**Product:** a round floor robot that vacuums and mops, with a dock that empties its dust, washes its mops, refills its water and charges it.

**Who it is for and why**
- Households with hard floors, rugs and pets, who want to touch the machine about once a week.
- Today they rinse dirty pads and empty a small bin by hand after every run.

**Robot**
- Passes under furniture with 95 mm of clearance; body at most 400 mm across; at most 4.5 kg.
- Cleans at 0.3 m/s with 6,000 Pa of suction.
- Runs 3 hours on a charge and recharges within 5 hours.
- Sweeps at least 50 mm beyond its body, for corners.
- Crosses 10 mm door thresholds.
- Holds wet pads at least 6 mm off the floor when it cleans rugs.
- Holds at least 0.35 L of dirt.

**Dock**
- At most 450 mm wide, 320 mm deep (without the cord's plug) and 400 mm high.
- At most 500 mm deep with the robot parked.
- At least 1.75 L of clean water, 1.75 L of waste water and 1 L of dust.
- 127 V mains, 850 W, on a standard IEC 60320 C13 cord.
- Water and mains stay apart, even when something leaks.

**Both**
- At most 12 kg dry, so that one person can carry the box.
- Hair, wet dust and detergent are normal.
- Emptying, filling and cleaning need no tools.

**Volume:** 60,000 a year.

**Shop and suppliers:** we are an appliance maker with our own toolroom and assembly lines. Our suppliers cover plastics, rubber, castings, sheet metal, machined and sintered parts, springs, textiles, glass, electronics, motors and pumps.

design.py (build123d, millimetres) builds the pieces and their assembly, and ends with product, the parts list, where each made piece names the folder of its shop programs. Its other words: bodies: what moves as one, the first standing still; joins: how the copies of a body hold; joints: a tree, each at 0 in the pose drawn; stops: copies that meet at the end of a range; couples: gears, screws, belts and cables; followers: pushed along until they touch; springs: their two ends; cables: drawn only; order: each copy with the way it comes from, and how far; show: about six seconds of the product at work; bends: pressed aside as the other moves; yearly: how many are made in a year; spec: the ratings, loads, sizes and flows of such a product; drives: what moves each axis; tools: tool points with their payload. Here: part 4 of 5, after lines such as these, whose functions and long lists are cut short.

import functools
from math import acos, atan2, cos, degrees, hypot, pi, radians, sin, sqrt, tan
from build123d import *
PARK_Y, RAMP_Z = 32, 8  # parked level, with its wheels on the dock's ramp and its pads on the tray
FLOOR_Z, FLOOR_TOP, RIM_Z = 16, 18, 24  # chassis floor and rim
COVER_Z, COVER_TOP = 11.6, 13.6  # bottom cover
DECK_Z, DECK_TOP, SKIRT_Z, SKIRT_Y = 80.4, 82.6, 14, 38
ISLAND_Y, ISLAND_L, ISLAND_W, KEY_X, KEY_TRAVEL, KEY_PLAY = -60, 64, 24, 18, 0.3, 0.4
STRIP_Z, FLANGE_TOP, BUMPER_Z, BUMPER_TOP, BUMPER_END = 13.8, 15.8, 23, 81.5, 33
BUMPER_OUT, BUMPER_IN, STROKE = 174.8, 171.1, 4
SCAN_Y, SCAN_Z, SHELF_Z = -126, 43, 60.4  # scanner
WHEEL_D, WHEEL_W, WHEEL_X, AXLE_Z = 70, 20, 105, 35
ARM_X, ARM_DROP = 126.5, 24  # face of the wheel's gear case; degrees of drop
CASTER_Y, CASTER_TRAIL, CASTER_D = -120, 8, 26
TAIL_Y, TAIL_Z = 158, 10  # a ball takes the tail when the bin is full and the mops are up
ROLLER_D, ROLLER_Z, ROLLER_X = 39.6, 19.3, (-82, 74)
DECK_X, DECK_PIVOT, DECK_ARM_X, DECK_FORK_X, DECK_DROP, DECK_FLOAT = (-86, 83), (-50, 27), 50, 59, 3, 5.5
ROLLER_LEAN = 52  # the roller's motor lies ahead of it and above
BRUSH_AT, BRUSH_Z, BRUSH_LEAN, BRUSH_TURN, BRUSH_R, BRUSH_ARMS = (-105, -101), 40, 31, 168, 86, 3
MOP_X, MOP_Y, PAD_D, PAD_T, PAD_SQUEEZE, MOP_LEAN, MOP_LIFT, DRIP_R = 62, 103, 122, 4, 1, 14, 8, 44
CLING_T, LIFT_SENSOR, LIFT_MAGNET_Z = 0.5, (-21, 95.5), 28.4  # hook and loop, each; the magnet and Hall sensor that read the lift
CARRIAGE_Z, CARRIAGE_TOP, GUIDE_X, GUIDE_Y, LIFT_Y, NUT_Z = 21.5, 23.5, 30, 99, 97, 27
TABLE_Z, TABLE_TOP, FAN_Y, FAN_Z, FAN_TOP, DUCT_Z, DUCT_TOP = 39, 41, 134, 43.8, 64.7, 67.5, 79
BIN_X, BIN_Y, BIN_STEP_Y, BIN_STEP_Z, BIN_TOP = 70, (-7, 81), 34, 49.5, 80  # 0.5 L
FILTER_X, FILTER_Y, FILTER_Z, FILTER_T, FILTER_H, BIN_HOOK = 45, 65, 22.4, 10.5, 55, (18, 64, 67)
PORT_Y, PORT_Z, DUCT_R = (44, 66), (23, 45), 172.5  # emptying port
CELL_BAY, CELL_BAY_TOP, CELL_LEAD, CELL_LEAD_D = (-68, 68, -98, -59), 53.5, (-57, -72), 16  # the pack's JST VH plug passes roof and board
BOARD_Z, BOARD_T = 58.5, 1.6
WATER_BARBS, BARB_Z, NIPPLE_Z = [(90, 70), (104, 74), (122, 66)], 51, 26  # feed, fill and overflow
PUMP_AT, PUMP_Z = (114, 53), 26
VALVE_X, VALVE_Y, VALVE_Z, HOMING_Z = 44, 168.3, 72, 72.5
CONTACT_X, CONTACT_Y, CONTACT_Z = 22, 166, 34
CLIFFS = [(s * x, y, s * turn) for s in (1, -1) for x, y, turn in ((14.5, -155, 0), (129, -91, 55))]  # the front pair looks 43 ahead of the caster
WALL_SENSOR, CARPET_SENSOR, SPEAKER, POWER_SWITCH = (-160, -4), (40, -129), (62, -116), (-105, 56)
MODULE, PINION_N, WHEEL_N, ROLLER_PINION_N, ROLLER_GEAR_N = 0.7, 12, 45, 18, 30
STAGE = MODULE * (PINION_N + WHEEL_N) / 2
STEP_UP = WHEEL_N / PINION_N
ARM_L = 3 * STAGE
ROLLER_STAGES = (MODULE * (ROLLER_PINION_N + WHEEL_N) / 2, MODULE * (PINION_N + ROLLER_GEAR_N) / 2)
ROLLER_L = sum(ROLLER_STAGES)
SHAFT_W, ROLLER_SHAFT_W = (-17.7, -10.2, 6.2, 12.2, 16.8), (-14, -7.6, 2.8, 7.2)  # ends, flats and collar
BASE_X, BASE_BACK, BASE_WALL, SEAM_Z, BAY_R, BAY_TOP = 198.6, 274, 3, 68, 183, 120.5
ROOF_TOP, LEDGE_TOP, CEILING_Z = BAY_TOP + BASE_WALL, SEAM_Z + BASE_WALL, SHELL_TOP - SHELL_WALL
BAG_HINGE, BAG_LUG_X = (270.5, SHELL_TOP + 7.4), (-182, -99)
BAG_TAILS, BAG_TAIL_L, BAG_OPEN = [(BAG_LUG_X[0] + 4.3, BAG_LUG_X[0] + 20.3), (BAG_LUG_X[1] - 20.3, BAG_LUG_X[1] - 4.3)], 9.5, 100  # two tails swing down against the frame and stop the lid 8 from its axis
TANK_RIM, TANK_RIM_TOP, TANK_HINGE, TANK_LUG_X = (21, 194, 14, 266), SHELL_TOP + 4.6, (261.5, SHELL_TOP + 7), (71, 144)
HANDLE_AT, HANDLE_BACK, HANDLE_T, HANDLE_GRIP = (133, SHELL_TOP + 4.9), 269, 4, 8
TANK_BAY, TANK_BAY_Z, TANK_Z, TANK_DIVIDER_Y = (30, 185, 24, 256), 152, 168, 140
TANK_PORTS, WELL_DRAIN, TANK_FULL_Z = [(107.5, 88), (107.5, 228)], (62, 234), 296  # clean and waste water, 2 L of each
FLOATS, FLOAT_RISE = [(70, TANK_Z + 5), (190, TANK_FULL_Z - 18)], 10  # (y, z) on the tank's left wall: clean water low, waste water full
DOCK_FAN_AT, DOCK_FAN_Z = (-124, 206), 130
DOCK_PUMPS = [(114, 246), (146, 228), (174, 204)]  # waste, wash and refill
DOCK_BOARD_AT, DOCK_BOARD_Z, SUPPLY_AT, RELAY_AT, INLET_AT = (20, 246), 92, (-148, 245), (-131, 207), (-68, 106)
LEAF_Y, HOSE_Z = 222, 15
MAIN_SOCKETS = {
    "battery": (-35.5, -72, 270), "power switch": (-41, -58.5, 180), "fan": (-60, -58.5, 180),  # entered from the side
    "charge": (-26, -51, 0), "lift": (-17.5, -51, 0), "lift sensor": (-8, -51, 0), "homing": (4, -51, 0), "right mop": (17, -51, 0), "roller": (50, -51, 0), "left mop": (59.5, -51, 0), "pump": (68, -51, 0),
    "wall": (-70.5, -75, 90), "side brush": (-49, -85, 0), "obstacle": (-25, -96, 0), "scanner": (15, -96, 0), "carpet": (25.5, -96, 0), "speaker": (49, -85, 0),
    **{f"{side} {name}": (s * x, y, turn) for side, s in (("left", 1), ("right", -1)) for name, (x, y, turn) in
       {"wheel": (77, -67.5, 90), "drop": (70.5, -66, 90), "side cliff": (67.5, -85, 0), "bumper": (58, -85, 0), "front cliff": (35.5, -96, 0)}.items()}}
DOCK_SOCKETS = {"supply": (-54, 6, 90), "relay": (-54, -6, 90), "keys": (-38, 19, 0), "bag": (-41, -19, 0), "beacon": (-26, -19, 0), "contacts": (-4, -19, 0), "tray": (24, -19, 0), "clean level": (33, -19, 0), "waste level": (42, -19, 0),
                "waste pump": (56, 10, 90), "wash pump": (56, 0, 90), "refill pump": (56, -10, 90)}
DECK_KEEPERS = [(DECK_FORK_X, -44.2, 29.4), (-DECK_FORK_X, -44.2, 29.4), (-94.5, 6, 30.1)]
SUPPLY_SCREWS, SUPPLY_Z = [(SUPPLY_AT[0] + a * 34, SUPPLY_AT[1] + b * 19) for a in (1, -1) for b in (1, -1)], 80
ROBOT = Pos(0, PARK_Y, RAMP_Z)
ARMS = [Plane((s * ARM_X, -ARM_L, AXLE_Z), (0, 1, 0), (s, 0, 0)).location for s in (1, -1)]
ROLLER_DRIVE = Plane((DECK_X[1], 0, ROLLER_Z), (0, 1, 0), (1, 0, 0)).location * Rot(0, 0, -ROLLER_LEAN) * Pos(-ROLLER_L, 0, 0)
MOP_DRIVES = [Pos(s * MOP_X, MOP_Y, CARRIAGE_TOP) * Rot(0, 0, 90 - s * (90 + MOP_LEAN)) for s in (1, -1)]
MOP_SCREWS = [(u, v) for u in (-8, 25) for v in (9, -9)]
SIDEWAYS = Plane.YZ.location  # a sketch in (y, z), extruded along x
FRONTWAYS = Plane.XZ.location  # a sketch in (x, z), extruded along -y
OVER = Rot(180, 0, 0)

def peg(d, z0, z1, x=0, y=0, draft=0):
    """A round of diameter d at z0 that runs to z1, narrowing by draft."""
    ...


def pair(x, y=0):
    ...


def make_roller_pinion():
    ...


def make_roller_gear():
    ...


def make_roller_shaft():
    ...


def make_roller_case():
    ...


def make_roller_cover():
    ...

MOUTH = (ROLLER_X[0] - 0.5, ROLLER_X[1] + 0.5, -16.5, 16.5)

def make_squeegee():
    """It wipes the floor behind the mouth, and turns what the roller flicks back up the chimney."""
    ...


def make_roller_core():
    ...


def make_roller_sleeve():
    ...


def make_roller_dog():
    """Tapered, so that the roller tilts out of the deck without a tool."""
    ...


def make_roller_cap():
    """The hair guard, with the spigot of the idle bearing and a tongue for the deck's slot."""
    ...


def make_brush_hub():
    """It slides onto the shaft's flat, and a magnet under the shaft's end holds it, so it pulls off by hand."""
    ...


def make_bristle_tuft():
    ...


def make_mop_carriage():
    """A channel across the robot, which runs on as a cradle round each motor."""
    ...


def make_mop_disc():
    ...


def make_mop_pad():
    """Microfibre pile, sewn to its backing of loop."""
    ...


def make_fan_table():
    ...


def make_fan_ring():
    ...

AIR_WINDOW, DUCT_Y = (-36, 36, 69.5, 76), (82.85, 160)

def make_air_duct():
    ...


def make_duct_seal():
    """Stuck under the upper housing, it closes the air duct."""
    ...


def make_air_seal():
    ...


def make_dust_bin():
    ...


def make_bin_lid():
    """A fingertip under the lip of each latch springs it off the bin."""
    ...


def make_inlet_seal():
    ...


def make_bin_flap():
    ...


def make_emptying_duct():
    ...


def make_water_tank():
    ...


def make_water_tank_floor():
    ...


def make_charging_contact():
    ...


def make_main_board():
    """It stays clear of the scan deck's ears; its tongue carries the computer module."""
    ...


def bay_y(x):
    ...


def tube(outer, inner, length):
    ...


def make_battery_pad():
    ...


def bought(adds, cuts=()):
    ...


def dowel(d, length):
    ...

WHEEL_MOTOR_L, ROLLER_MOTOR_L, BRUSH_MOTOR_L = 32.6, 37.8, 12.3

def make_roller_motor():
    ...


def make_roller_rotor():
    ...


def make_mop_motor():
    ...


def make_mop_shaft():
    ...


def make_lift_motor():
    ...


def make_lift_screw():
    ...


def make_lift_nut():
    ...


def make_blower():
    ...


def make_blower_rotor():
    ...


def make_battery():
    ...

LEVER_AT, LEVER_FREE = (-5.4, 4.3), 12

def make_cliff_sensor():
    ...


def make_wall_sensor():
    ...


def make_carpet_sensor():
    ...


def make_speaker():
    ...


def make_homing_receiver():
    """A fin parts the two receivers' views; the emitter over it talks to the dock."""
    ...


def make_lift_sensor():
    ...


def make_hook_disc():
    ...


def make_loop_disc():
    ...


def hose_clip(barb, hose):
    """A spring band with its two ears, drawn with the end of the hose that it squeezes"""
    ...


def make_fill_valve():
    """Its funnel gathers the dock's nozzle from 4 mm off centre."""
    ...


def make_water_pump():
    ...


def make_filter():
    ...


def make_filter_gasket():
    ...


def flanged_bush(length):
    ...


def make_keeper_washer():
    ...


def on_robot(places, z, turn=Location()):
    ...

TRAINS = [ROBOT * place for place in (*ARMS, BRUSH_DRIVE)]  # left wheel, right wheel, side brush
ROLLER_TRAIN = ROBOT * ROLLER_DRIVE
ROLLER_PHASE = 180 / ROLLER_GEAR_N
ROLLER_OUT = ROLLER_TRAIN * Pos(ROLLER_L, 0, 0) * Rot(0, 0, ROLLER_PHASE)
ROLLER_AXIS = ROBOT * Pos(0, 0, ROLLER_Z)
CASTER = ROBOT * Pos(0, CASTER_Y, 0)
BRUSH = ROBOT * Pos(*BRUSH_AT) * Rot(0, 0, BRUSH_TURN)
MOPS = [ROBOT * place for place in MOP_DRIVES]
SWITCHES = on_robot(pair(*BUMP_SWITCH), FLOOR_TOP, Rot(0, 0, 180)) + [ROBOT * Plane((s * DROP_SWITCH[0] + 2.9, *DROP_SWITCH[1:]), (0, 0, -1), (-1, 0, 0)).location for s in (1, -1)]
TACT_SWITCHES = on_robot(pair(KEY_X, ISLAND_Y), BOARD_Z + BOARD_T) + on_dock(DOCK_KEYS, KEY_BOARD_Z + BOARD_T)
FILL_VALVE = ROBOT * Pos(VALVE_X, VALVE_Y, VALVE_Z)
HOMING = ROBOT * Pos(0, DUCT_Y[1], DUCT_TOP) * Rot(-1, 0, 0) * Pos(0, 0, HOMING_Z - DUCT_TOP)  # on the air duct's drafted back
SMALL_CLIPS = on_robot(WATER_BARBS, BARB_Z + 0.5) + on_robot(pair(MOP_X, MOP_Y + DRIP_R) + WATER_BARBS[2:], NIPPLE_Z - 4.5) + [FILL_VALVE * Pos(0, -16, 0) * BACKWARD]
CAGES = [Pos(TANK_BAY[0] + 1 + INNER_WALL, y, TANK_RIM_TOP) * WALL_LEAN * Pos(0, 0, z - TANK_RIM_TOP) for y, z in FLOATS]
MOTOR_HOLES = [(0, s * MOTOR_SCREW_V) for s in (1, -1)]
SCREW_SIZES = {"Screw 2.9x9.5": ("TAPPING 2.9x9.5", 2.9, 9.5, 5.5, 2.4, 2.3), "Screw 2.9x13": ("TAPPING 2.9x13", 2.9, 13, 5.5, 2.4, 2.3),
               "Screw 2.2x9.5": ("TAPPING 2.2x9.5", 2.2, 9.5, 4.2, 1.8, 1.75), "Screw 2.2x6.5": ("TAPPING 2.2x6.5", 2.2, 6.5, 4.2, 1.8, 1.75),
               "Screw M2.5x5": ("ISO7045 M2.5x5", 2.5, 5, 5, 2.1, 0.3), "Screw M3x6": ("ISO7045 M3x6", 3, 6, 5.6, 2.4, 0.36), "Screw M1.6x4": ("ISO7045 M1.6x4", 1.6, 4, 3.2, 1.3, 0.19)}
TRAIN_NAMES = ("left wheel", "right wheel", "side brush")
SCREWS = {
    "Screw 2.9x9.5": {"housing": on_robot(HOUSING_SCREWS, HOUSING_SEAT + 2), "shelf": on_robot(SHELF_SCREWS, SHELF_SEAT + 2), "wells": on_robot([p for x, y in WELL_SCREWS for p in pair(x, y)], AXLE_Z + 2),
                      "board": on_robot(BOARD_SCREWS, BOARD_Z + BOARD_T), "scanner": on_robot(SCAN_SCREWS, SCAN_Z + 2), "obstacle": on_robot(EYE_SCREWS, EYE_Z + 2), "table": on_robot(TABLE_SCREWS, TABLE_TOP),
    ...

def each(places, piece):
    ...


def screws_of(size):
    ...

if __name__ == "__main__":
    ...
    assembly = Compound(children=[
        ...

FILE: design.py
        ROBOT * Pos(MOUTH[0], 0, 0) * SIDEWAYS * make_squeegee(),  # Squeegee-1
        *each([ROBOT * Pos(*place) for place in DECK_KEEPERS], make_keeper_washer()),  # Keeper washer
        ROLLER_TRAIN * make_roller_case(),  # Roller case-1
        ROLLER_TRAIN * make_roller_cover(),  # Roller cover-1
        ROLLER_TRAIN * make_roller_motor(),  # Roller motor-1
        ROLLER_TRAIN * make_roller_rotor(),  # Roller rotor-1
        ROLLER_TRAIN * Pos(0, 0, 7.5) * make_roller_pinion(),  # Roller pinion-1
        ROLLER_TRAIN * Pos(ROLLER_STAGES[0], 0, 0.9) * dowel(2, 12),  # Short pin-1
        ROLLER_OUT * Pos(0, 0, ROLLER_SHAFT_W[2]) * make_roller_gear(),  # Roller gear-1
        ROLLER_OUT * make_roller_shaft(),  # Roller shaft-1
        ROLLER_OUT * Pos(0, 0, -5.4) * OVER * flanged_bush(10),  # Long bush-1
        ROLLER_OUT * Pos(0, 0, ROLLER_SHAFT_W[1]) * make_roller_dog(),  # Roller dog-1
        ROLLER_AXIS * Rot(ROLLER_PHASE - ROLLER_LEAN, 0, 0) * make_roller_core(),  # Roller core-1
        ROLLER_AXIS * Pos(ROLLER_X[0], 0, 0) * SIDEWAYS * make_roller_sleeve(),  # Roller sleeve-1
        ROLLER_AXIS * Pos(ROLLER_X[0] - 1.6, 0, 0) * SIDEWAYS * make_roller_cap(),  # Roller cap-1
        ROLLER_AXIS * Pos(ROLLER_X[0], 0, 0) * SIDEWAYS * tube(10.6, 8, 5),  # Bearing inner ring-1
        ROLLER_AXIS * Pos(ROLLER_X[0], 0, 0) * SIDEWAYS * tube(16, 10.7, 5),  # Bearing outer ring-1
        BRUSH * make_brush_hub(),  # Brush hub-1
        *each([BRUSH * Rot(0, 0, k * 360 / BRUSH_ARMS) for k in range(BRUSH_ARMS)], make_bristle_tuft()),  # Bristle tuft
        BRUSH * Pos(0, 0, BRUSH_Z + SHAFT_W[0] - 2) * bought([peg(6, 0, 2)]),  # Hub magnet-1
        ROBOT * make_mop_carriage(),  # Mop carriage-1
        *each(on_robot(pair(GUIDE_X, GUIDE_Y), 15.8), dowel(4, 32)),  # Guide pin
        *each(MOPS, make_mop_motor()),  # Mop motor
        *each(MOPS, make_mop_shaft()),  # Mop shaft
        *each([place * Pos(0, 0, -CARRIAGE_TOP) for place in MOPS], make_mop_disc()),  # Mop disc
        *each([place * Pos(0, 0, -CARRIAGE_TOP - PAD_SQUEEZE) for place in MOPS], make_mop_pad()),  # Mop pad
        *each([place * Pos(0, 0, PAD_T - CARRIAGE_TOP - 2 * CLING_T) for place in MOPS], make_loop_disc()),  # Loop disc
        *each([place * Pos(0, 0, PAD_T - CARRIAGE_TOP - CLING_T) for place in MOPS], make_hook_disc()),  # Hook disc
        *each([place * Pos(0, 0, -16) for place in MOPS], bought([peg(4, 0, 2)])),  # Disc magnet
        ROBOT * Pos(*LIFT_SENSOR, LIFT_MAGNET_Z) * bought([peg(4, 0, 2)]),  # Lift magnet-1
        ROBOT * Pos(*LIFT_SENSOR, TABLE_TOP) * make_lift_sensor(),  # Lift sensor-1
        ROBOT * Pos(0, LIFT_Y, TABLE_TOP) * make_lift_motor(),  # Lift motor-1
        ROBOT * Pos(0, LIFT_Y, TABLE_TOP) * make_lift_screw(),  # Lift screw-1
        ROBOT * Pos(0, LIFT_Y, NUT_Z) * make_lift_nut(),  # Lift nut-1
        ROBOT * make_fan_table(),  # Fan table-1
        *each([ROBOT * Pos(0, FAN_Y, z) for z in (TABLE_TOP, DUCT_Z - 4)], make_fan_ring()),  # Fan ring
        ROBOT * Pos(0, FAN_Y, FAN_Z) * make_blower(),  # Blower-1
        ROBOT * Pos(0, FAN_Y, FAN_Z) * make_blower_rotor(),  # Blower rotor-1
        ROBOT * make_air_duct(),  # Air duct-1
        ROBOT * Pos(0, 0, DECK_Z - 2) * make_duct_seal(),  # Duct seal-1
        ROBOT * Pos(0, DUCT_Y[0] + 0.1, sum(AIR_WINDOW[2:]) / 2) * FRONTWAYS * make_air_seal(),  # Air seal-1
        ROBOT * make_dust_bin(),  # Dust bin-1
        ROBOT * make_bin_lid(),  # Bin lid-1
        ROBOT * Pos(0, FILTER_Y, FILTER_Z) * make_filter(),  # Filter-1
        ROBOT * Pos(0, FILTER_Y, FILTER_Z) * make_filter_gasket(),  # Filter gasket-1
        ROBOT * Pos(0, 0, BIN_STEP_Z - 1) * make_inlet_seal(),  # Inlet seal-1
        ROBOT * Pos(0.4 - BIN_X, sum(PORT_Y) / 2, PORT_Z[1]) * SIDEWAYS * make_bin_flap(),  # Bin flap-1
        ROBOT * make_emptying_duct(),  # Emptying duct-1
        ROBOT * make_water_tank(),  # Water tank-1
        ROBOT * make_water_tank_floor(),  # Water tank floor-1
        ROBOT * Pos(*PUMP_AT, PUMP_Z) * make_water_pump(),  # Water pump-1

        FILL_VALVE * make_fill_valve(),  # Fill valve-1
        *each(SMALL_CLIPS, hose_clip(3.3, 5.4)),  # Small hose clip
        *each(on_robot(pair(CONTACT_X, CONTACT_Y), CONTACT_Z), make_charging_contact()),  # Charging contact
        ROBOT * Pos(0, sum(CELL_BAY[2:]) / 2, COVER_TOP) * make_battery(),  # Battery-1
        ROBOT * Pos(0, sum(CELL_BAY[2:]) / 2, CELL_BAY_TOP - 3) * make_battery_pad(),  # Battery pad-1
        ROBOT * Pos(0, 0, BOARD_Z) * make_main_board(),  # Main board-1
        *each([ROBOT * Pos(x, y, FLOOR_TOP) * Rot(0, 0, turn) for x, y, turn in CLIFFS], make_cliff_sensor()),  # Cliff sensor
        ROBOT * Pos(*WALL_SENSOR, FLOOR_TOP) * make_wall_sensor(),  # Wall sensor-1
        ROBOT * Pos(*CARPET_SENSOR, FLOOR_TOP) * make_carpet_sensor(),  # Carpet sensor-1
        ROBOT * Pos(*SPEAKER, FLOOR_TOP) * make_speaker(),  # Speaker-1
        HOMING * make_homing_receiver(),  # Homing receiver-1
        *screws_of("Screw 2.9x9.5"),  # Screw 2.9x9.5
        *screws_of("Screw 2.9x13"),  # Screw 2.9x13
        *screws_of("Screw 2.2x9.5"),  # Screw 2.2x9.5
        *screws_of("Screw 2.2x6.5"),  # Screw 2.2x6.5
        *screws_of("Screw M2.5x5"),  # Screw M2.5x5
        *screws_of("Screw M3x6"),  # Screw M3x6
        *screws_of("Screw M1.6x4"),  # Screw M1.6x4
    ])


# ---- The product
def copies(name, *numbers):
    return [f"{name}-{n}" for n in numbers]


def point(frame, *at):
    return [round(v, 4) for v in (frame * Pos(*at)).position]


def way(frame, *along):
    return [round(v, 6) for v in (frame * Pos(*along)).position - frame.position]


def screws(job):
    for size, jobs in SCREWS.items():
        if job in jobs:
            first = 1 + sum(len(places) for places in list(jobs.values())[:list(jobs).index(job)])
            return copies(size, *range(first, first + len(jobs[job])))


def put(names, along=None, travel=100):
    step = {"put": [names] if isinstance(names, str) else names}
    return {**step, "from": along, "travel": travel} if along else step


def drive_in(job, travel=100):
    place = next(jobs[job][0] for jobs in SCREWS.values() if job in jobs)
    return put(screws(job), way(place, 0, 0, 1), travel)


def group(name, *steps):
    return {"group": name, "steps": list(steps)}


def hinge(name, on, moves, frame, *at, axis=(0, 0, 1), **more):
    return {"name": name, "type": "hinge", "on": on, "moves": moves, "at": point(frame, *at), "axis": way(frame, *axis), **more}


def made(material, finish, *names, **more):
    return {name: {"folder": name.lower().replace(" ", "_"), "material": material, "finish": finish, **more} for name in names}


def unit(name, **parts):
    """The pieces of one bought unit: (material, finish, grams[, threads])."""
    return {piece.replace("_", " "): {"bought": name, "material": p[0], "finish": p[1], "grams": p[2], **(p[3] if len(p) > 3 else {})} for piece, p in parts.items()}


def tapped(d, pitch, places, depth):
    return {"threads": [{"male": False, "d": d, "pitch": pitch, "from": [u, v, 0], "to": [u, v, depth]} for u, v in places]}


WHITE, BLACK, GREY, STEEL = "#f7f4f2 plastic", "#16151b plastic", "#4a4b50 plastic", ("steel", "zinc steel")
MOTOR_THREADS = tapped(2.5, 0.45, MOTOR_HOLES, -3.6)
PIECES = {
    **made("ABS", WHITE, "Dock shell", "Top lid", "Scan deck"), **made("PC-ABS", WHITE, "Upper housing", "Bumper", "Button island", "Robot key"), **made("PC-ABS", "#e6ddd5 plastic", "Bumper strip"),
    **made("ABS", BLACK, "Lower base", "Dust way floor", "Tank", "Tank lid", "Tank handle"), **made("ABS V0", BLACK, "Upper base", "Mains cover"), **made("PC-ABS", BLACK, "Control strip", "Bag lid", "Slot post"), **made("PC-ABS", "#2c2b32 plastic", "Dock key"),
    **made("PC", BLACK, "Stripe", "Obstacle window", "Key guide"), **made("ABS", "#77707a plastic", "Side insert"),
    **made("ABS", GREY, "Chassis", "Bottom cover", "Wash tray", "Strainer", "Tank well", "Bag chamber", "Left wheel housing", "Right wheel housing", "Roller deck", "Roller guard", "Roller core", "Fan table", "Air duct", "Emptying duct"),
    **made("PA6-GF30", GREY, "Wheel"), **made("sintered steel", "steel", "Wheel cluster", "Wheel gear"),
    **made("ABS", "#8c8f94 plastic", "Left wheel arm", "Right wheel arm", "Arm cover", "Brush case", "Brush cover", "Roller case", "Roller cover", "Mop carriage", "Mop disc"), **made("PP V0", GREY, "Fan housing"),
    **made("acetal (POM)", "white plastic", "Pinion", "Roller pinion", "Cluster gear", "Output gear", "Roller gear", "Roller dog", "Roller cap"), **made("acetal (POM)", BLACK, "Caster wheel"), **made("PA6", "#2e2a28 plastic", "Caster fork"), **made("TPU", "#2e2a28 plastic", "Brush hub"),
    **made("PC", "clear", "Dust bin", "Bin lid"), **made("PP", "#cfe0ea plastic", "Water tank", "Water tank floor"), **made("PVC", GREY, "Riser", "Standpipe"),
    **made("rubber", "black rubber", "Tyre", "Pump sleeve", "Inlet seal", "Bin flap", "Squeegee"), **made("rubber", "#c8552b plastic", "Roller sleeve"),
    **made("foam", "black rubber", "Port seal", "Bag lid seal", "Tank seal", "Air seal", "Duct seal", "Fan ring", "Dock fan ring", "Battery pad", "Motor filter"), **made("fabric", "#c9ccd2 plastic", "Mop pad"),
    **made("cold-heading steel C10C", "steel", "Output shaft", "Roller shaft"), **made("stainless steel 304", "stainless steel", "Caster stem"), **made("spring steel", "steel", "Wheel spring", "Bumper spring"),
    **made("brass C260", "nickel", "Charging contact"), **made("phosphor bronze", "nickel", "Spring contact", flexible=True), **made("FR4", "green", "Main board", "Dock board", "Key board"),
    **{size: {"bought": data[0]} for size, data in SCREW_SIZES.items()},
    **{name: {"bought": size} for name, size in {"Pin": "ISO2338 2x16", "Short pin": "ISO2338 2x12", "Guide pin": "ISO2338 4x32", "Stem clip": "DIN6799 4",
                                                 "Lid magnet": "MAGNET 6x2", "Hub magnet": "MAGNET 6x2", "Disc magnet": "MAGNET 4x2", "Lift magnet": "MAGNET 4x2", "Catch magnet": "MAGNET 5x2", "Tank O-ring": "ORING 12x2", "Bearing inner ring": "BEARING 688", "Bearing outer ring": "BEARING 688"}.items()},
    **{name: {"bought": f"half-knurled hinge pin {d} x {length}", "material": "stainless steel 304", "finish": "stainless steel", "grams": round(0.0062 * d * d * length, 2)}
       for name, d, length in (("Lid pin", 2, 24), ("Tank pin", 2, 16), ("Handle pin", 3, 10), ("Caster axle", 3, 20))},  # drawn without their knurls
    **unit("brushed DC motor 365, 14.4 V, 6000 rpm, 6 mN m, with knurled shaft and Hall encoder", Wheel_motor=(*STEEL, 58, MOTOR_THREADS), Wheel_rotor=(*STEEL, 4), Encoder_board=("FR4", "green plastic", 2)),
    **unit("brushed DC motor RS-385, 14.4 V, 9500 rpm, 10 mN m, with knurled shaft", Roller_motor=(*STEEL, 74, MOTOR_THREADS), Roller_rotor=(*STEEL, 2)),
    **unit("flat brushed DC motor 320, 14.4 V, 9000 rpm, 0.8 mN m, with knurled shaft", Brush_motor=(*STEEL, 22, MOTOR_THREADS), Brush_rotor=(*STEEL, 0.7)),
    **unit("worm gear motor 14.4 V 150 rpm, 0.2 N m, 46 x 32, shaft 6 mm", Mop_motor=(*STEEL, 155, tapped(3, 0.5, MOP_SCREWS, 5)), Mop_shaft=(*STEEL, 8)),
    **unit("micro gear motor N20, 12 V, 500 rpm, with M4 lead screw and flanged nut", Lift_motor=(*STEEL, 10, tapped(1.6, 0.35, pair(4.5), 2.5)), Lift_screw=(*STEEL, 2.5), Lift_nut=("brass", "brass", 2.7)),
    **unit("brushless motor with suction fan and driver, 14.4 V 45 W, 6000 Pa", Blower=("PBT", "black plastic", 105), Blower_rotor=("PBT", "black plastic", 15)),
    **unit("laser scanner 5 V, 360 degrees, class 1, with brushless motor and encoder", Scanner_base=("PC", "black plastic", 32), Scanner_cover=("PC", "#30161c plastic", 4), Scanner_head=("PC", "black plastic", 12)),
    **unit("3D obstacle sensor 5 V with camera", Obstacle_module=("PC", "black plastic", 22), Optic=("glass", "#6d686e plastic", 0.3)),
    **unit("vacuum fan with universal motor 127 V 800 W and thermal cut-out", Dock_fan=(*STEEL, 840), Dock_fan_rotor=(*STEEL, 80)),
    **unit("subminiature microswitch with lever, 13 x 6, 3 A", Microswitch=("PBT", "black plastic", 0.5), Switch_lever=("stainless steel 301", "stainless steel", 0.06)),
    **unit("lithium-ion pack 14.4 V 5200 mAh, 4S2P 18650, with protection, thermistor, lead and JST VH plug", Battery=("steel", "#2d62b8 plastic", 410)),
    **unit("tactile switch 6 x 6 x 5, 1.6 N", Tact_switch=("PA6", "black plastic", 0.3), Tact_plunger=("PA6", "black plastic", 0.04)),
    **unit("rectangular rocker switch 21 x 15, cut-out 19.2 x 13, 1-pole, 10 A", Power_switch=("PA6", "black plastic", 3), Rocker=("PA6", "black plastic", 1)),
    **unit("ball castor 12, press-in 18, stainless steel ball, 8 kg", Tail_castor=("stainless steel 304", "stainless steel", 15.8), Tail_ball=("stainless steel 420", "chrome", 7.1)),
    **unit("infrared cliff sensor 3.3 V", Cliff_sensor=("PC", "black plastic", 2.5)), **unit("infrared wall sensor 3.3 V", Wall_sensor=("PC", "black plastic", 4)), **unit("ultrasonic carpet sensor 300 kHz", Carpet_sensor=("aluminium", "aluminium", 2)),
    **unit("mylar voice speaker 20 mm, 32 ohm, 0.5 W", Speaker=(*STEEL, 2.5)), **unit("infrared docking module 3.3 V, left and right receivers 38 kHz and an emitter", Homing_receiver=("PC", "black plastic", 2)), **unit("infrared docking beacon 5 V, left and right beams and a receiver 38 kHz", Beacon=("PC", "#30161c plastic", 3)),
    **unit("linear Hall sensor 3.3 V with lead", Lift_sensor=("PBT", "black plastic", 0.5)), **unit("spring band hose clip 5 mm", Small_hose_clip=("stainless steel 301", "stainless steel", 0.2)),
    **unit("hook and loop discs 122 mm, self-adhesive hook and sew-on loop", Hook_disc=("fabric", "white plastic", 2.5), Loop_disc=("fabric", "white plastic", 2)),
    **unit("duckbill fill valve 14 mm with funnel and barb", Fill_valve=("ABS", "white plastic", 1.5)), **unit("peristaltic pump 5 V, 10 mL/min", Water_pump=("acetal", "white plastic", 28)),
    **unit("pleated fine filter E11, 90 x 55 x 10, with foam gasket", Filter=("PP", "white plastic", 17), Filter_gasket=("foam", "black rubber", 1)), **unit("nylon bristle tuft 38 mm", Bristle_tuft=("PA6", "#3d3733 plastic", 0.3, {"flexible": True})),
    **unit("flanged sintered bush 6 x 10 x 6, flange 14 x 2", Bush=("sintered bronze", "bronze", 3)), **unit("flanged sintered bush 6 x 10 x 10, flange 14 x 2", Long_bush=("sintered bronze", "bronze", 4.3)),
    **unit("large washer ISO7093 M4, 12 x 1", Keeper_washer=(*STEEL, 0.8)),
    **unit("self-priming diaphragm pump 370, 20 V, 1 L/min", Dock_pump=("PP", "white plastic", 65)), **unit("open frame power supply 127 V to 20 V, 2.5 A, 50 W", Power_supply=("FR4", "green plastic", 95)),
    **unit("flange-mount power relay, coil 5 V, contacts 127 V 20 A", Fan_relay=("PBT", "black plastic", 30)), **unit("IEC appliance inlet C14, 10 A, with fuse, snap-in, 3 mm panel", Mains_inlet=("PA6", "black plastic", 17)),
    **unit("floating sprung refill nozzle with barb and silicone cone", Refill_nozzle=("ABS", "white plastic", 1.5), Nozzle_tip=("silicone", "#dfe6ea plastic", 0.3)),
    **unit("elbow jet nozzle 6 mm with barb", Spray_nozzle=("ABS", "white plastic", 0.9)), **unit("elbow hose connector 6 mm with barb", Dip_tube=("ABS", "white plastic", 0.7)), **unit("straight hose connector 6 mm with barb", Drain_spout=("ABS", "white plastic", 0.3)),
    **unit("spring band hose clip 7 mm", Hose_clip=("stainless steel 301", "stainless steel", 0.3)), **unit("woven filter mesh, 0.25 mm openings", Strainer_mesh=("stainless steel 304", "stainless steel", 0.2)),
    **unit("two-pin water level probe 3.3 V, stainless pins", Level_probe=("ABS", "black plastic", 1.2)), **unit("cased reed switch, normally open, 0.5 A", Reed_switch=("ABS", "black plastic", 1.2)),
    **unit("magnet float 11 mm in its cage", Float_cage=("ABS", "white plastic", 1.8), Float=("PP", "white plastic", 1)), **unit("reflective infrared sensor 3.3 V, 6 mm barrel", Bag_sensor=("PC", "black plastic", 0.8)),
    **unit("flexible vacuum hose 30 mm, 260 long", Dust_hose=("PVC", GREY, 42)), **unit("pleated exhaust filter E11, 48 x 48 x 15, with foam gasket", Exhaust_filter=("PP", "white plastic", 9), Exhaust_gasket=("foam", "black rubber", 0.4)),
    **unit("spring check valve 10 mm, opens at 0.05 bar", Tank_valve=("ABS", "white plastic", 1)),
    **unit("nonwoven dust bag 1.25 L, with card collar, shutter and foam ring", Dust_bag=("fabric", "white plastic", 22), Bag_collar=("card", "#c8a878 plastic", 3), Collar_ring=("foam", "black rubber", 0.2))}

UP, DOWN, LEFT, RIGHT, FRONT, BACK = [0, 0, 1], [0, 0, -1], [-1, 0, 0], [1, 0, 0], [0, -1, 0], [0, 1, 0]
ABOVE, BELOW, AHEAD, ASTERN, PORT, STARBOARD = (way(ROBOT, *v) for v in (UP, DOWN, FRONT, BACK, RIGHT, LEFT))  # the same, on the parked robot
BODIES, JOINTS, COUPLES, JOINS, TRAIN_STEPS = {}, [], [], [], []

# The two wheels and the side brush share one gear train, whose last stage is steel in the wheels.
for k, (name, train, on, case, cover, motor, rotor) in enumerate(zip(TRAIN_NAMES, TRAINS, ("left arm", "right arm", "robot"), ("Left wheel arm-1", "Right wheel arm-1", "Brush case-1"), ("Arm cover-1", "Arm cover-2", "Brush cover-1"),
                                                                     ("Wheel motor-1", "Wheel motor-2", "Brush motor-1"), ("Wheel rotor-1", "Wheel rotor-2", "Brush rotor-1")), 1):
    first, pins, inside, outside = f"Cluster gear-{k}", copies("Pin", 2 * k - 1, 2 * k), way(train, 0, 0, 1), way(train, 0, 0, -1)
    second, gear = (f"Wheel cluster-{k}", f"Wheel gear-{k}") if k < 3 else ("Cluster gear-4", "Output gear-1")
    pinion, axle, bushes, encoder = f"Pinion-{k}", f"Output shaft-{k}", copies("Bush", 2 * k - 1, 2 * k), [f"Encoder board-{k}"] * (k < 3)
    BODIES |= {name: [gear, axle], name + " second gear": [second], name + " first gear": [first], name + " rotor": [rotor, pinion]}
    JOINTS += [hinge(name + part, on, name + part, train, n * STAGE, 0, 0) for n, part in ((3, ""), (2, " second gear"), (1, " first gear"), (0, " rotor"))]
    COUPLES += [{"follows": name + a, "drive": name + b, "ratio": -STEP_UP, "between": meshed} for a, b, meshed in ((" second gear", "", [second, gear]), (" first gear", " second gear", [first, second]), (" rotor", " first gear", [pinion, first]))]
    JOINS += [[a, b, "press"] for a, b in ((bushes[0], case), (bushes[1], case), (pinion, rotor))] + [[gear, axle, "glue" if k < 3 else "press"]]  # the pins are shut in between case and cover
    steps = [put(case), put(bushes[0], inside), put(bushes[1], outside), put(pins, inside), put([motor, rotor, *encoder], outside), drive_in(name + " motor"), put(pinion, inside), put(first, inside), put(axle, inside), put(second, inside), put(gear, inside), put(cover, inside), drive_in(name + " cover")]
    if k < 3:
        BODIES[on] = [case, cover, motor, *bushes, *pins, *encoder, *screws(name + " motor"), *screws(name + " cover")]
        BODIES[name] += [f"Wheel-{k}", f"Tyre-{k}", *screws(name + " hub")]
        JOINS += [[f"Wheel-{k}", axle, "press"], [f"Tyre-{k}", f"Wheel-{k}", "press"]]
        steps += [put(f"Wheel-{k}", outside), drive_in(name + " hub"), put(f"Tyre-{k}", outside)]
    TRAIN_STEPS.append(group(name + " drive", *steps))

KEYS = [("home key", "robot", "Robot key-1", "Button island-1"), ("start key", "robot", "Robot key-2", "Button island-1"), ("wash key", "dock", "Dock key-1", "Control strip-1"), ("recall key", "dock", "Dock key-2", "Control strip-1")]
LEVERS = {"left bumper lever": "Bumper strip-1", "right bumper lever": "Bumper strip-1", "left drop lever": "Left wheel arm-1", "right drop lever": "Right wheel arm-1"}
BODIES |= {name: [f"Switch lever-{k}"] for k, name in enumerate(LEVERS, 1)}
BODIES |= {name: [key, f"Tact plunger-{k}"] for k, (name, _, key, _) in enumerate(KEYS, 1)}
TUFTS = copies("Bristle tuft", 1, 2, 3)
BODIES["side brush"] += ["Brush hub-1", "Hub magnet-1", *TUFTS]
BODIES |= {
    "bumper": ["Bumper-1", "Bumper strip-1", "Slot post-1", "Slot post-2", *screws("bumper")], "caster": ["Caster fork-1", "Caster stem-1", "Caster axle-1", "Stem clip-1"], "caster wheel": ["Caster wheel-1"],
    "deck": ["Roller deck-1", "Roller guard-1", "Squeegee-1", "Roller case-1", "Roller cover-1", "Roller motor-1", "Short pin-1", "Long bush-1", "Roller cap-1", "Bearing inner ring-1", *screws("roller case"), *screws("roller cover"), *screws("roller motor")],
    "roller": ["Roller gear-1", "Roller shaft-1", "Roller dog-1", "Roller core-1", "Roller sleeve-1", "Bearing outer ring-1", *screws("roller hub")], "roller cluster": ["Cluster gear-5"], "roller rotor": ["Roller rotor-1", "Roller pinion-1"],
    "carriage": ["Mop carriage-1", "Mop motor-1", "Mop motor-2", "Lift nut-1", "Lift magnet-1", *screws("mops"), *screws("nut")], "lift screw": ["Lift screw-1"], "tail ball": ["Tail ball-1"], "power switch": ["Rocker-1"],
    **{name: [f"{piece}-{k}" for piece in ("Mop shaft", "Mop disc", "Mop pad", "Hook disc", "Loop disc", "Disc magnet")] for k, name in enumerate(("left mop", "right mop"), 1)},
    "scanner": ["Scanner head-1"], "fan": ["Blower rotor-1"], "dock fan": ["Dock fan rotor-1"], "bag lid": ["Bag lid-1", "Bag lid seal-1", *copies("Catch magnet", 3, 4)],
    "clean float": ["Float-1"], "waste float": ["Float-2"],
    "tank": ["Tank-1", "Standpipe-1", "Tank valve-1", "Float cage-1", "Float cage-2", "Tank O-ring-1", "Tank O-ring-2", "Tank pin-1", "Tank pin-2", "Handle pin-1", "Handle pin-2", *copies("Catch magnet", 5, 6)], "tank lid": ["Tank lid-1", "Tank seal-1", *copies("Catch magnet", 7, 8)], "handle": ["Tank handle-1"]}

ROLLER_IN, ROLLER_OUTWARD = way(ROLLER_TRAIN, 0, 0, 1), way(ROLLER_TRAIN, 0, 0, -1)
ROBOT_GROUPS = [
    *TRAIN_STEPS,
    group("roller drive", put("Roller case-1"), put("Long bush-1", ROLLER_OUTWARD), put("Short pin-1", ROLLER_IN), put(["Roller motor-1", "Roller rotor-1"], ROLLER_OUTWARD), drive_in("roller motor"), put("Roller shaft-1", ROLLER_IN), put("Roller gear-1", ROLLER_IN),
          put("Roller dog-1", ROLLER_OUTWARD), drive_in("roller hub"), put("Cluster gear-5", ROLLER_IN), put("Roller pinion-1", ROLLER_IN), put("Roller cover-1", ROLLER_IN), drive_in("roller cover")),
    group("roller", put("Roller core-1"), put("Roller sleeve-1", PORT, 200), put(["Bearing outer ring-1", "Bearing inner ring-1"], STARBOARD), put("Roller cap-1", STARBOARD)),
    group("deck", put("Roller deck-1"), put("@roller drive", PORT), drive_in("roller case")),
    group("guard", put("Roller guard-1"), put("Squeegee-1", BELOW)),
    group("caster", put("Caster fork-1"), put("Caster stem-1", BELOW), put("Caster wheel-1", BELOW), put("Caster axle-1", PORT)),
    group("carriage", put("Mop carriage-1"), put(["Mop motor-1", "Mop shaft-1"], ABOVE), put(["Mop motor-2", "Mop shaft-2"], ABOVE), drive_in("mops"), put(["Lift nut-1", "Lift magnet-1"], ABOVE), drive_in("nut")),
    group("table", put("Fan table-1"), put(["Lift motor-1", "Lift screw-1"], ABOVE), drive_in("lift"), put("Lift sensor-1", ABOVE)),
    group("air duct", put("Air duct-1"), put("Homing receiver-1", ASTERN), put("Air seal-1", AHEAD)),
    group("eye", put(["Obstacle module-1", "Optic-1", "Optic-2"]), put("Obstacle window-1", AHEAD)),
    group("fill valve", put("Fill valve-1"), put("Small hose clip-7", AHEAD)),
    group("water tank", put("Water tank floor-1"), put("Water tank-1", ABOVE), put(copies("Small hose clip", 1, 2, 3), BELOW)),
    *[group(f"{side} housing", put(f"{side.title()} wheel housing-1"), put([f"Microswitch-{k}", f"Switch lever-{k}"], ABOVE)) for k, side in ((3, "left"), (4, "right"))],
    group("top", put("Upper housing-1"), put("Button island-1", BELOW), put(copies("Robot key", 1, 2), BELOW), put("Key guide-1", BELOW), put("Scan deck-1", BELOW), drive_in("shelf"), put("Duct seal-1", BELOW), put(copies("Lid magnet", 1, 2, 3, 4), ABOVE)),
    group("bumper", put("Bumper-1"), put(copies("Slot post", 1, 2), ASTERN, 250), put("Bumper strip-1", BELOW), drive_in("bumper")),
    group("brush", put("Brush hub-1"), put(TUFTS, ABOVE), put("Hub magnet-1", BELOW)),
    *[group(f"pad {k}", put(f"Mop pad-{k}"), put([f"Loop disc-{k}", f"Hook disc-{k}"], ABOVE)) for k in (1, 2)],
    *[group(f"mop {k}", put(f"Mop disc-{k}"), put(f"Disc magnet-{k}", ABOVE), put(f"@pad {k}", BELOW)) for k in (1, 2)],
    group("bin", put("Dust bin-1"), put("Inlet seal-1", BELOW), put("Bin flap-1", STARBOARD), put(["Filter-1", "Filter gasket-1"], ABOVE), put("Bin lid-1", ABOVE)),
    group("lid", put("Top lid-1"), put(copies("Lid magnet", 5, 6, 7, 8), BELOW)),
    group("robot", put("Chassis-1"), put([*copies("Cliff sensor", 1, 2, 3, 4), "Wall sensor-1", "Carpet sensor-1", "Speaker-1", "Guide pin-1", "Guide pin-2", "Charging contact-1", "Charging contact-2", *copies("Small hose clip", 4, 5, 6)], ABOVE), drive_in("contacts"),
          *[put([f"Microswitch-{k}", f"Switch lever-{k}"], ABOVE) for k in (1, 2)], put(["Tail castor-1", "Tail ball-1"], BELOW), put("@caster", BELOW), {"put": ["Stem clip-1"], "path": [way(ROBOT, -9, 0, 0), way(ROBOT, 0, 0, 80)]},
          put("@bumper", BELOW), put("Battery pad-1", BELOW), put("Battery-1", BELOW), put("Bottom cover-1", BELOW), drive_in("cover"), put(copies("Bumper spring", 1, 2), ABOVE),
          put("@deck", ABOVE), put(copies("Keeper washer", 1, 2, 3), ABOVE), drive_in("keepers"), put("@left wheel drive", ABOVE), put("@right wheel drive", ABOVE), put("@left housing", ABOVE), put("@right housing", ABOVE), drive_in("wells"), put(copies("Wheel spring", 1, 2), ABOVE),
          put("@side brush drive", ABOVE), drive_in("brush"), put(["Water pump-1", "Emptying duct-1"], ABOVE), drive_in("pump"), put("@carriage", ABOVE), put("@table", ABOVE), drive_in("table"),
          put("Fan ring-1", ABOVE), put(["Blower-1", "Blower rotor-1"], ABOVE), put("Fan ring-2", ABOVE), put("@air duct", ABOVE), drive_in("duct"), put("@water tank", ABOVE), drive_in("water"),
          put(["Scanner base-1", "Scanner head-1", "Scanner cover-1"], ABOVE), drive_in("scanner"), put("@eye", ABOVE), drive_in("obstacle"),
          put("Main board-1", ABOVE), *[put([f"Tact switch-{k}", f"Tact plunger-{k}"], ABOVE) for k in (1, 2)], drive_in("board"), put("@top", ABOVE), drive_in("housing"), put(["Power switch-1", "Rocker-1"], ABOVE), put("@fill valve", ASTERN),
          {"put": ["@roller"], "turn": {"at": point(ROLLER_AXIS, ROLLER_X[1] - 1.3, 0, 0), "axis": ASTERN, "angle": -12}, "path": [way(ROBOT * Rot(0, -12, 0), -12, 0, 0), way(ROBOT, 0, 0, -60)]}, put("@guard", BELOW),
          put("@brush", BELOW), put("@mop 1", BELOW), put("@mop 2", BELOW), put("@bin", ABOVE), put("@lid", ABOVE))]
ORDER = [
    *ROBOT_GROUPS,
    group("console", put("Control strip-1"), put(copies("Catch magnet", 1, 2), UP), put(copies("Dock key", 1, 2), DOWN), *[put([f"Tact switch-{k}", f"Tact plunger-{k}"], DOWN) for k in (3, 4)], put("Key board-1", DOWN), drive_in("key board")),
    group("bag lid", put("Bag lid-1"), put(copies("Catch magnet", 3, 4), DOWN), put("Bag lid seal-1", DOWN)),
    group("tank lid", put("Tank lid-1"), put(copies("Catch magnet", 7, 8), DOWN), put("Tank seal-1", DOWN)),
    group("tank", put("Tank-1"), put(copies("Catch magnet", 5, 6), UP), put(["Tank valve-1", "Standpipe-1"], UP, 220), *[put([f"Float cage-{k}", f"Float-{k}"], UP, 220) for k in (1, 2)], put(copies("Tank O-ring", 1, 2), DOWN), put("@tank lid", UP), put("Tank pin-1", LEFT), put("Tank pin-2", RIGHT), put("Tank handle-1", UP), put("Handle pin-1", LEFT), put("Handle pin-2", RIGHT)),
    group("strainer", put("Strainer-1"), put("Strainer mesh-1", DOWN)),
    *[group(f"pump {k}", put(f"Dock pump-{k}"), put(copies("Hose clip", 2 * k + 2, 2 * k + 3), UP)) for k in (1, 2, 3)],
    group("fan housing", put("Fan housing-1"), put(["Exhaust filter-1", "Exhaust gasket-1"], FRONT)),
    group("chamber", put("Bag chamber-1"), put(["Dust hose-1", "Bag sensor-1"], FRONT, 160)),
    group("well", put("Tank well-1"), put(copies("Reed switch", 1, 2), LEFT), put(copies("Hose clip", 1, 2, 3), DOWN)),
    put("Lower base-1"), put("Dust way floor-1", DOWN), drive_in("dust way"), put("Side insert-1", RIGHT), put("Side insert-2", LEFT),
    {"put": [*copies("Spray nozzle", 1, 2), "Dip tube-1", "Drain spout-1", "Level probe-1"], "path": [[0, -15, 0], [0, 0, 100]]}, {"put": copies("Hose clip", 10, 11, 12, 13), "path": [[0, 8, 0], [0, 0, -60]]},
    put("@strainer", UP), put(["Spring contact-1", "Spring contact-2", "Port seal-1"], UP),
    put("Upper base-1", UP), drive_in("base"), put(["Refill nozzle-1", "Nozzle tip-1"], FRONT, 260), put("Beacon-1", FRONT, 260), {"put": ["Hose clip-14"], "path": [[0, 8, 0], [0, 0, 120]]},
    put("Mains inlet-1", BACK), put(["Power supply-1", "Fan relay-1", "Dock board-1"], UP), drive_in("supply"), drive_in("relay"), drive_in("dock board"), put("Mains cover-1", UP), drive_in("mains cover"),
    put(copies("Pump sleeve", 1, 2, 3), UP), *[put(f"@pump {k}", UP) for k in (1, 2, 3)], put("Riser-1", UP, 120), put("@fan housing", UP, 200), drive_in("dock fan", 200), put("Dock fan ring-1", UP, 200), put(["Dock fan-1", "Dock fan rotor-1"], UP, 200), put("Dock fan ring-2", UP),
    put("@chamber", UP, 120), drive_in("chamber", 120), put("@well", UP, 220), drive_in("tank well", 220), put("Dock shell-1", UP, 240), drive_in("shell"), put("Stripe-1", FRONT), put("@console", UP), drive_in("console"),
    put("Motor filter-1", UP, 120), put(["Dust bag-1", "Bag collar-1", "Collar ring-1"], UP, 120), put("@bag lid", UP), put("Lid pin-1", LEFT), put("Lid pin-2", RIGHT, 320), put("@tank", UP, 220),
    {"put": ["Wash tray-1"], "path": [[0, 0, 10], [0, -230, 0]]}, put("@robot", FRONT, 260)]

MOVING = {name for names in BODIES.values() for name in names}
BODIES = {"dock": [], "robot": [name for part in ROBOT_GROUPS for step in part["steps"] for name in step["put"] if name[0] != "@" and name not in MOVING], **BODIES}
WORLD, ALONG_X, TRAVEL = Location(), (1, 0, 0), 400
ROLL = round(degrees(TRAVEL / (WHEEL_D / 2)))
JOINTS = [
    {"name": "travel", "type": "slide", "on": "dock", "moves": "robot", "at": point(ROBOT, 0, 0, 0), "axis": [0, -TRAVEL, -RAMP_Z], "range": [0, TRAVEL], "after": {"mop lift": MOP_LIFT}, "comes_out": True, "lifts_off": True},
    *[hinge(f"{side} arm", "robot", f"{side} arm", ROBOT, s * ARM_X, -ARM_L, AXLE_Z, axis=(-1, 0, 0), range=[0, ARM_DROP], lifted=True, after={"mop lift": MOP_LIFT, "travel": TRAVEL}) for side, s in (("left", 1), ("right", -1))],
    *JOINTS,
    {"name": "bumper", "type": "slide", "on": "robot", "moves": "bumper", "at": point(ROBOT, 0, -160, STRIP_Z), "axis": ASTERN, "range": [0, STROKE]},  # hit at one side, it also swivels a little on its pegs
    hinge("tail ball", "robot", "tail ball", ROBOT, 0, TAIL_Y, TAIL_Z - 0.5, axis=ALONG_X),  # it rolls every way
    hinge("power switch", "robot", "power switch", ROBOT, *POWER_SWITCH, 78, axis=BACK, range=[0, 20], holds_by=["Rocker-1", "Power switch-1"]),
    hinge("caster", "robot", "caster", CASTER, 0, 0, 35), hinge("caster wheel", "caster", "caster wheel", CASTER, 0, -CASTER_TRAIL, CASTER_D / 2, axis=ALONG_X),
    hinge("deck", "robot", "deck", ROBOT, 0, *DECK_PIVOT, axis=ALONG_X, range=[-DECK_DROP, DECK_FLOAT], holds_by="load", lifted=True, after={"mop lift": MOP_LIFT, "travel": TRAVEL}),  # the floor carries it
    *[hinge(name, "deck", name, ROLLER_TRAIN, u, 0, 0) for name, u in (("roller", ROLLER_L), ("roller cluster", ROLLER_STAGES[0]), ("roller rotor", 0))],
    {"name": "mop lift", "type": "slide", "on": "robot", "moves": "carriage", "at": point(ROBOT, 0, LIFT_Y, CARRIAGE_TOP), "axis": ABOVE, "range": [0, MOP_LIFT]},
    hinge("lift screw", "robot", "lift screw", ROBOT, 0, LIFT_Y, TABLE_TOP), *[hinge(name, "carriage", name, place, 0, 0, 0) for name, place in zip(("left mop", "right mop"), MOPS)],
    hinge("scanner", "robot", "scanner", ROBOT, 0, SCAN_Y, SCAN_Z + 10), hinge("fan", "robot", "fan", ROBOT, 0, FAN_Y, FAN_Z), hinge("dock fan", "dock", "dock fan", WORLD, *DOCK_FAN_AT, 180),
    *[{"name": name, "type": "slide", "on": on, "moves": name, "at": point(place, 0, 0, 5), "axis": DOWN, "range": [-KEY_PLAY, KEY_TRAVEL], "holds_by": [f"Tact plunger-{k}", f"Tact switch-{k}"]} for k, ((name, on, _, _), place) in enumerate(zip(KEYS, TACT_SWITCHES), 1)],
    *[hinge(name, "robot", name, place, *LEVER_AT, 2.9, range=[-LEVER_FREE, 0]) for name, place in zip(LEVERS, SWITCHES)],
    hinge("bag lid", "dock", "bag lid", WORLD, BAG_LUG_X[0], *BAG_HINGE, axis=LEFT, range=[0, BAG_OPEN], holds_by="hand"),
    {"name": "tank", "type": "slide", "on": "dock", "moves": "tank", "at": [*TANK_PORTS[0], TANK_Z], "axis": UP, "range": [0, 200], "comes_out": True, "holds_by": "hand"},
    *[{"name": name, "type": "slide", "on": "tank", "moves": name, "at": point(cage, 7, 0, 9), "axis": way(cage, 0, 0, 1), "range": [0, FLOAT_RISE], "holds_by": "load"} for name, cage in zip(("clean float", "waste float"), CAGES)],
    hinge("tank lid", "tank", "tank lid", WORLD, TANK_LUG_X[0], *TANK_HINGE, axis=LEFT, range=[0, 138], holds_by="hand"), hinge("handle", "tank", "handle", WORLD, TANK_RIM[0], *HANDLE_AT, axis=RIGHT, range=[0, 180], holds_by="hand")]
COUPLES += [{"follows": "roller cluster", "drive": "roller", "ratio": -ROLLER_GEAR_N / PINION_N, "between": ["Cluster gear-5", "Roller gear-1"]},
            {"follows": "roller rotor", "drive": "roller cluster", "ratio": -WHEEL_N / ROLLER_PINION_N, "between": ["Roller pinion-1", "Cluster gear-5"]},
            {"follows": "lift screw", "drive": "mop lift", "ratio": -360 / 0.7, "between": ["Lift screw-1", "Lift nut-1"], "unit": True}]

JOINS += [[a, b, how] for how, sets in {
    "press": [(["Caster stem-1", "Caster axle-1"], "Caster fork-1"), (["Long bush-1"], "Roller case-1"), (["Roller gear-1", "Roller dog-1"], "Roller shaft-1"), (["Roller pinion-1"], "Roller rotor-1"),
              (["Roller sleeve-1", "Bearing outer ring-1"], "Roller core-1"), (copies("Pump sleeve", 1, 2, 3), "Upper base-1"), *[([f"Dock pump-{k}"], f"Pump sleeve-{k}") for k in (1, 2, 3)],
              (["Exhaust gasket-1"], "Fan housing-1"), (copies("Lid pin", 1, 2), "Control strip-1"), ([*copies("Tank O-ring", 1, 2), *copies("Tank pin", 1, 2), *copies("Handle pin", 1, 2)], "Tank-1")],
    "glue": [(["Stripe-1"], "Dock shell-1"), (["Port seal-1", "Riser-1", *copies("Side insert", 1, 2), *copies("Spray nozzle", 1, 2), "Dip tube-1", "Drain spout-1", "Level probe-1"], "Lower base-1"),
             (["Dust hose-1"], "Riser-1"), (["Dust hose-1", "Bag sensor-1"], "Bag chamber-1"), (copies("Reed switch", 1, 2), "Tank well-1"), (["Strainer mesh-1"], "Strainer-1"), (["Refill nozzle-1", "Beacon-1"], "Upper base-1"),
             (["Standpipe-1", "Tank valve-1", *copies("Float cage", 1, 2)], "Tank-1"), (["Bag lid seal-1"], "Bag lid-1"), (["Tank seal-1"], "Tank lid-1"), (["Obstacle window-1"], "Obstacle module-1"), (["Air seal-1", "Homing receiver-1"], "Air duct-1"),
             (["Inlet seal-1", "Bin flap-1"], "Dust bin-1"),  # the flap along its top edge only: the dock's suction swings it open
             *[([f"Hook disc-{k}", f"Disc magnet-{k}"], f"Mop disc-{k}") for k in (1, 2)], (["Key guide-1"], "Button island-1"), (["Squeegee-1"], "Roller guard-1"), (["Lift magnet-1"], "Mop carriage-1"),
             (["Lift sensor-1"], "Fan table-1"), (["Fan ring-2"], "Blower-1"), (["Dock fan ring-2"], "Dock fan-1"), ([*TUFTS, "Hub magnet-1"], "Brush hub-1"), (["Microswitch-3"], "Left wheel housing-1"), (["Microswitch-4"], "Right wheel housing-1"),
             ([*copies("Cliff sensor", 1, 2, 3, 4), "Wall sensor-1", "Carpet sensor-1", "Speaker-1", *copies("Guide pin", 1, 2), *copies("Microswitch", 1, 2), "Tail castor-1", "Battery pad-1"], "Chassis-1"),
             ([*copies("Lid magnet", 1, 2, 3, 4), "Fill valve-1", "Duct seal-1"], "Upper housing-1"), (copies("Lid magnet", 5, 6, 7, 8), "Top lid-1"),
             *[(copies("Catch magnet", k, k + 1), holder) for k, holder in ((1, "Control strip-1"), (3, "Bag lid-1"), (5, "Tank-1"), (7, "Tank lid-1"))]],
    "weld": [(["Button island-1"], "Upper housing-1"), (["Slot post-1", "Slot post-2"], "Bumper-1"), (["Water tank-1"], "Water tank floor-1")],
    "snap": [(["Roller guard-1"], "Roller deck-1"), (["Bin lid-1"], "Dust bin-1"), (["Power switch-1"], "Upper housing-1"), (["Mains inlet-1"], "Upper base-1"), (["Stem clip-1"], "Caster stem-1")],
    "sew": [([f"Mop pad-{k}"], f"Loop disc-{k}") for k in (1, 2)],
    "clamp": [(copies("Small hose clip", 1, 2, 3), "Water tank floor-1"), (copies("Small hose clip", 4, 5, 6), "Chassis-1"), (["Small hose clip-7"], "Fill valve-1"),
              (copies("Hose clip", 1, 2, 3), "Tank well-1"), *[(copies("Hose clip", 2 * k + 2, 2 * k + 3), f"Dock pump-{k}") for k in (1, 2, 3)],
              *[([f"Hose clip-{k}"], barb) for k, barb in enumerate(("Spray nozzle-1", "Spray nozzle-2", "Dip tube-1", "Drain spout-1", "Refill nozzle-1"), 10)]],
    "solder": [(copies("Tact switch", 1, 2), "Main board-1"), (copies("Tact switch", 3, 4), "Key board-1")],
    "magnet": [*[([f"Lid magnet-{k + 4}"], f"Lid magnet-{k}") for k in (1, 2, 3, 4)], *[([f"Disc magnet-{k}"], f"Mop shaft-{k}") for k in (1, 2)], (["Hub magnet-1"], "Output shaft-3")],
    "rests": [*[([key], f"Tact plunger-{k}") for k, (_, _, key, _) in enumerate(KEYS, 1)], (["Wash tray-1", "Strainer-1"], "Lower base-1"), (["Dust bin-1"], "Chassis-1"),
              (["Dust bag-1", "Motor filter-1"], "Bag chamber-1")]}.items() for names, b in sets for a in names]


def plumb(corners):
    """A bare height next to an end stands for the corner straight over or under that end."""
    return [Vector(c) if hasattr(c, "__len__") else Vector(*corners[0 if n == 1 else -1][:2], c) for n, c in enumerate(corners)]


def cable(body, d, finish, *corners, moving=None, carried=0):
    """A run through corners in the body's own frame, bent at three diameters; its last points may ride on a moving body."""
    frame, corners = ROBOT if body == "robot" else Location(), plumb(corners)
    legs = [(b - a).normalized() for a, b in zip(corners, corners[1:])]
    points = [(corners[0], legs[0])]
    for corner, before, after in zip(corners[1:], legs, legs[1:]):
        back = 3.02 * d * tan(radians(before.get_angle(after)) / 2)
        points += [(corner - before * back, before), (corner + after * back, after)]
    points.append((corners[-1], legs[-1]))
    points = [p for p, following in zip(points, points[1:]) if (following[0] - p[0]).dot(p[1]) > 0.3] + points[-1:]
    return {"d": d, "finish": finish, "through": [[moving if len(points) - n <= carried else body, point(frame, *at), way(frame, *along)] for n, (at, along) in enumerate(points)]}


def twin(body, d, *corners, **more):
    """A lead and its return, side by side; a sensor's signal cores run with the lead."""
    return [cable(body, d, finish, *[point(Pos(c), *[side * 0.36 * d] * 3) for c in plumb(corners)], **more) for finish, side in ((RED, 1), (LEAD, -1))]


def main_socket(name, aside=0, along=0):
    return MAIN_SOCKETS[name][0] + aside, MAIN_SOCKETS[name][1] + along, BOARD_Z + BOARD_T


def dock_socket(name, aside=0):
    return DOCK_BOARD_AT[0] + DOCK_SOCKETS[name][0] + aside, DOCK_BOARD_AT[1] + DOCK_SOCKETS[name][1], DOCK_BOARD_Z + BOARD_T


def cell_lead(aside):
    return CELL_LEAD[0], CELL_LEAD[1] + aside, CELL_BAY_TOP - 3


def pump_barb(number, side):
    return DOCK_PUMPS[number][0] + side * 6, DOCK_PUMPS[number][1], LEDGE_TOP + 62


def tank_barb(number):
    return *TANK_PORTS[number], TANK_BAY_Z - 8


def wall_barb(x, behind=11.5):
    return x, bay_y(x) + behind, HOSE_Z


def inlet_tag(x, z):
    return INLET_AT[0] + x, BASE_BACK - 32, INLET_AT[1] + z


def mains_terminal(y):
    return SUPPLY_AT[0] + 34, SUPPLY_AT[1] + y, SUPPLY_Z + 11


def relay_terminal(x, y):
    return RELAY_AT[0] + x, RELAY_AT[1] + y, SUPPLY_Z + 18


def fan_terminal(z):
    return DOCK_FAN_AT[0] + 33, DOCK_FAN_AT[1], DOCK_FAN_Z + z


# Supply rails
#   127 V, 7 A: fused inlet -> power supply, and through the relay to the dock's fan, whose frame is earthed. All of it lies in a walled, covered compartment.
#   20 V, 2.5 A: power supply -> dock board (4 A fuse) -> three pumps, and through a switch that closes when the robot is there to the spring contacts.
#   16.8 V, 1.33 A: charging contacts -> charger on the main board -> battery.
#   14.4 V, 5.8 A with everything running: battery with its protection and thermistor -> 8 A fuse -> power switch, which parts it from the drives and the charger -> main board.
#   5 V, 2 A and 3.3 V, 0.8 A: made on the main board and on the dock board.
# Drivers and inputs; each cable below bears the name of its socket
#   Wheels and mop lift: a DRV8870 bridge each, which brakes by shorting, limited by its shunt to 1.1 A and 0.33 A. The wheels' Hall encoders share their cables.
#   The lift's Hall sensor reads the carriage's height, so the motor stops short of both ends.
#   Roller, side brush, two mops (14.4 V), pump and speaker (5 V): an AO3400A low-side switch each (5.7 A), with a flyback diode.
#   The controller reads the current of roller, side brush and mops on a shunt each, and stops a jammed one; the roller also has a 1.1 A resettable fuse, and side brush and mops have one each, to be rated by a stall test.
#   Fan: 14.4 V, 3.1 A through a 10 A plug to its own driver, with speed set and speed read. Scanner and obstacle sensor: 5 V, serial and USB to the computer module.
#   Four cliff sensors, wall and carpet sensors, the homing module (3.3 V), two bumper and two wheel-drop switches: inputs of the controller. A dropped wheel stops the drives.
#   Dock: three pumps, the fan's relay and the beacon's two beams on low-side switches; keys and lamps on the key board. There is no stop button and there are no brakes.
#   The dock's inputs: the basin's probe, a reed switch for each water, the bag's sensor, and the beacon's receiver, by which the robot asks for its services.
#   On each board, leads with unlike supply pins end in plugs of another series or pin count
LEAD, RED, BROWN, BLUE, GREEN, HOSE = "black rubber", "#c0281e plastic", "#6b4226 plastic", "#2a55b0 plastic", "#5d9c2a plastic", "#dfe6ea plastic"
SIDE_ENTRY_Z = BOARD_Z + BOARD_T + 5.2  # the leads of a JST VH plug that lies on the board
CABLES = [
    # The hoses stand among the cables. Each is pushed over its barb and clipped, and two that start at one barb are one hose as far as a tee
    cable("robot", 1.5, RED, main_socket("battery", 0, 4), SIDE_ENTRY_Z, SIDE_ENTRY_Z, cell_lead(4)),  # battery plus
    cable("robot", 1.5, LEAD, main_socket("battery"), SIDE_ENTRY_Z, SIDE_ENTRY_Z, cell_lead(0)),  # battery minus
    cable("robot", 0.8, BLUE, main_socket("battery", 0, -4), SIDE_ENTRY_Z, SIDE_ENTRY_Z, cell_lead(-4)),  # battery thermistor
    cable("robot", 3.8, HOSE, (*WATER_BARBS[2], BARB_Z), (*WATER_BARBS[2], NIPPLE_Z)),  # overflow, which falls into the dock's basin
    cable("robot", 3.8, HOSE, (*WATER_BARBS[0], BARB_Z), 26, (153, 77, 42), (156, 47, 39), (PUMP_AT[0] + 26, PUMP_AT[1] - 6, PUMP_Z + 13)),  # feed hose
    cable("robot", 3.8, HOSE, (PUMP_AT[0] - 26, PUMP_AT[1] + 6, PUMP_Z + 13), (76, 59, 39), (74, 32, 64), (98, 32, 64), (98, 32, 21), (98, 110, 21), (98, 110, 73), 67, (MOP_X, MOP_Y + DRIP_R, NIPPLE_Z)),  # left drip
    cable("robot", 3.8, HOSE, (PUMP_AT[0] - 26, PUMP_AT[1] + 6, PUMP_Z + 13), (76, 59, 39), (74, 24, 31), (-89, 21, 48), 76, (-MOP_X, MOP_Y + DRIP_R, NIPPLE_Z)),  # right drip
    cable("robot", 3.8, HOSE, (VALVE_X, VALVE_Y - 17, VALVE_Z), (44, 142, 72), (129, 102, 52), (138, 73, 41), 36, (*WATER_BARBS[1], BARB_Z)),  # fill hose
    *twin("robot", 1.4, main_socket("left wheel"), 77, 77, point(ARMS[0], 0, 11.5, -WHEEL_MOTOR_L - 5), moving="left arm", carried=1),  # left wheel
    *twin("robot", 1.4, main_socket("right wheel"), 77, 77, point(ARMS[1], 0, -11.5, -WHEEL_MOTOR_L - 5), moving="right arm", carried=1),  # right wheel
    *twin("robot", 1.5, main_socket("fan", 4), SIDE_ENTRY_Z, (-56, -11, SIDE_ENTRY_Z), (-79, -11, 65), (-79, 134, 65), (-79, 134, 53.8), (-30, FAN_Y, FAN_Z + 10)),  # fan
    cable("robot", 1.5, RED, main_socket("power switch", 2), SIDE_ENTRY_Z, (-39, -10, SIDE_ENTRY_Z), (-100, -10, 51), (-100, 56, 51), 51, (POWER_SWITCH[0] - 7, POWER_SWITCH[1], 57)),  # power switch, in
    cable("robot", 1.5, RED, main_socket("power switch", -2), SIDE_ENTRY_Z, (-43, -10, SIDE_ENTRY_Z), (-105, -10, 76), (-105, 46, 75), (-105, 46, 51), 51, (*POWER_SWITCH, 57)),  # power switch, out
    *twin("robot", 1.1, main_socket("roller"), 71, (34, -28.2, 71), (34, -28.2, 55.4), point(ROLLER_DRIVE, -9.1, 0, -ROLLER_MOTOR_L - 2.5), moving="deck", carried=3),  # roller
    *twin("robot", 1.1, main_socket("left mop"), 75, (153, 55, 77), (146, 72, 50), (146, 84, 50), (128, 94.8, 46), point(MOP_DRIVES[0], 66, 8, 13.9), moving="carriage", carried=3),  # left mop
    *twin("robot", 1.1, main_socket("right mop"), 73, (-151, -27, 77), (-146, 68, 53), (-146, 84, 53), (-128, 94.8, 46), point(MOP_DRIVES[1], 66, -8, 13.9), moving="carriage", carried=3),  # right mop
    cable("robot", 1.4, RED, main_socket("charge", -2), 73, (-78, -64, 73), (-78, 149, 73), (-43, 152, 34), (22, 152, 34.2), (CONTACT_X, CONTACT_Y - 4, CONTACT_Z + 0.2)),  # charge plus
    cable("robot", 1.4, LEAD, main_socket("charge", 2), 74, (-81, -64, 78), (-83, 149, 78), (-47, 158, 41), (-22, 155, 34.2), (-CONTACT_X, CONTACT_Y - 4, CONTACT_Z + 0.2)),  # charge minus
    *twin("robot", 0.9, main_socket("pump"), 73, (97, 48, 50), 52, (PUMP_AT[0], PUMP_AT[1] - 4, PUMP_Z + 19)),  # pump
    *twin("robot", 0.9, main_socket("lift"), 70, (-85, -20, 68), (-84, 109, 58), (-8, 97, 62), (-6, LIFT_Y, TABLE_TOP + 21)),  # lift
    *twin("robot", 0.9, main_socket("lift sensor"), 71, (-18, -23, 63), (-78, -22, 58), (-97, 100, 61), 63, (*LIFT_SENSOR, TABLE_TOP + 3)),  # lift sensor
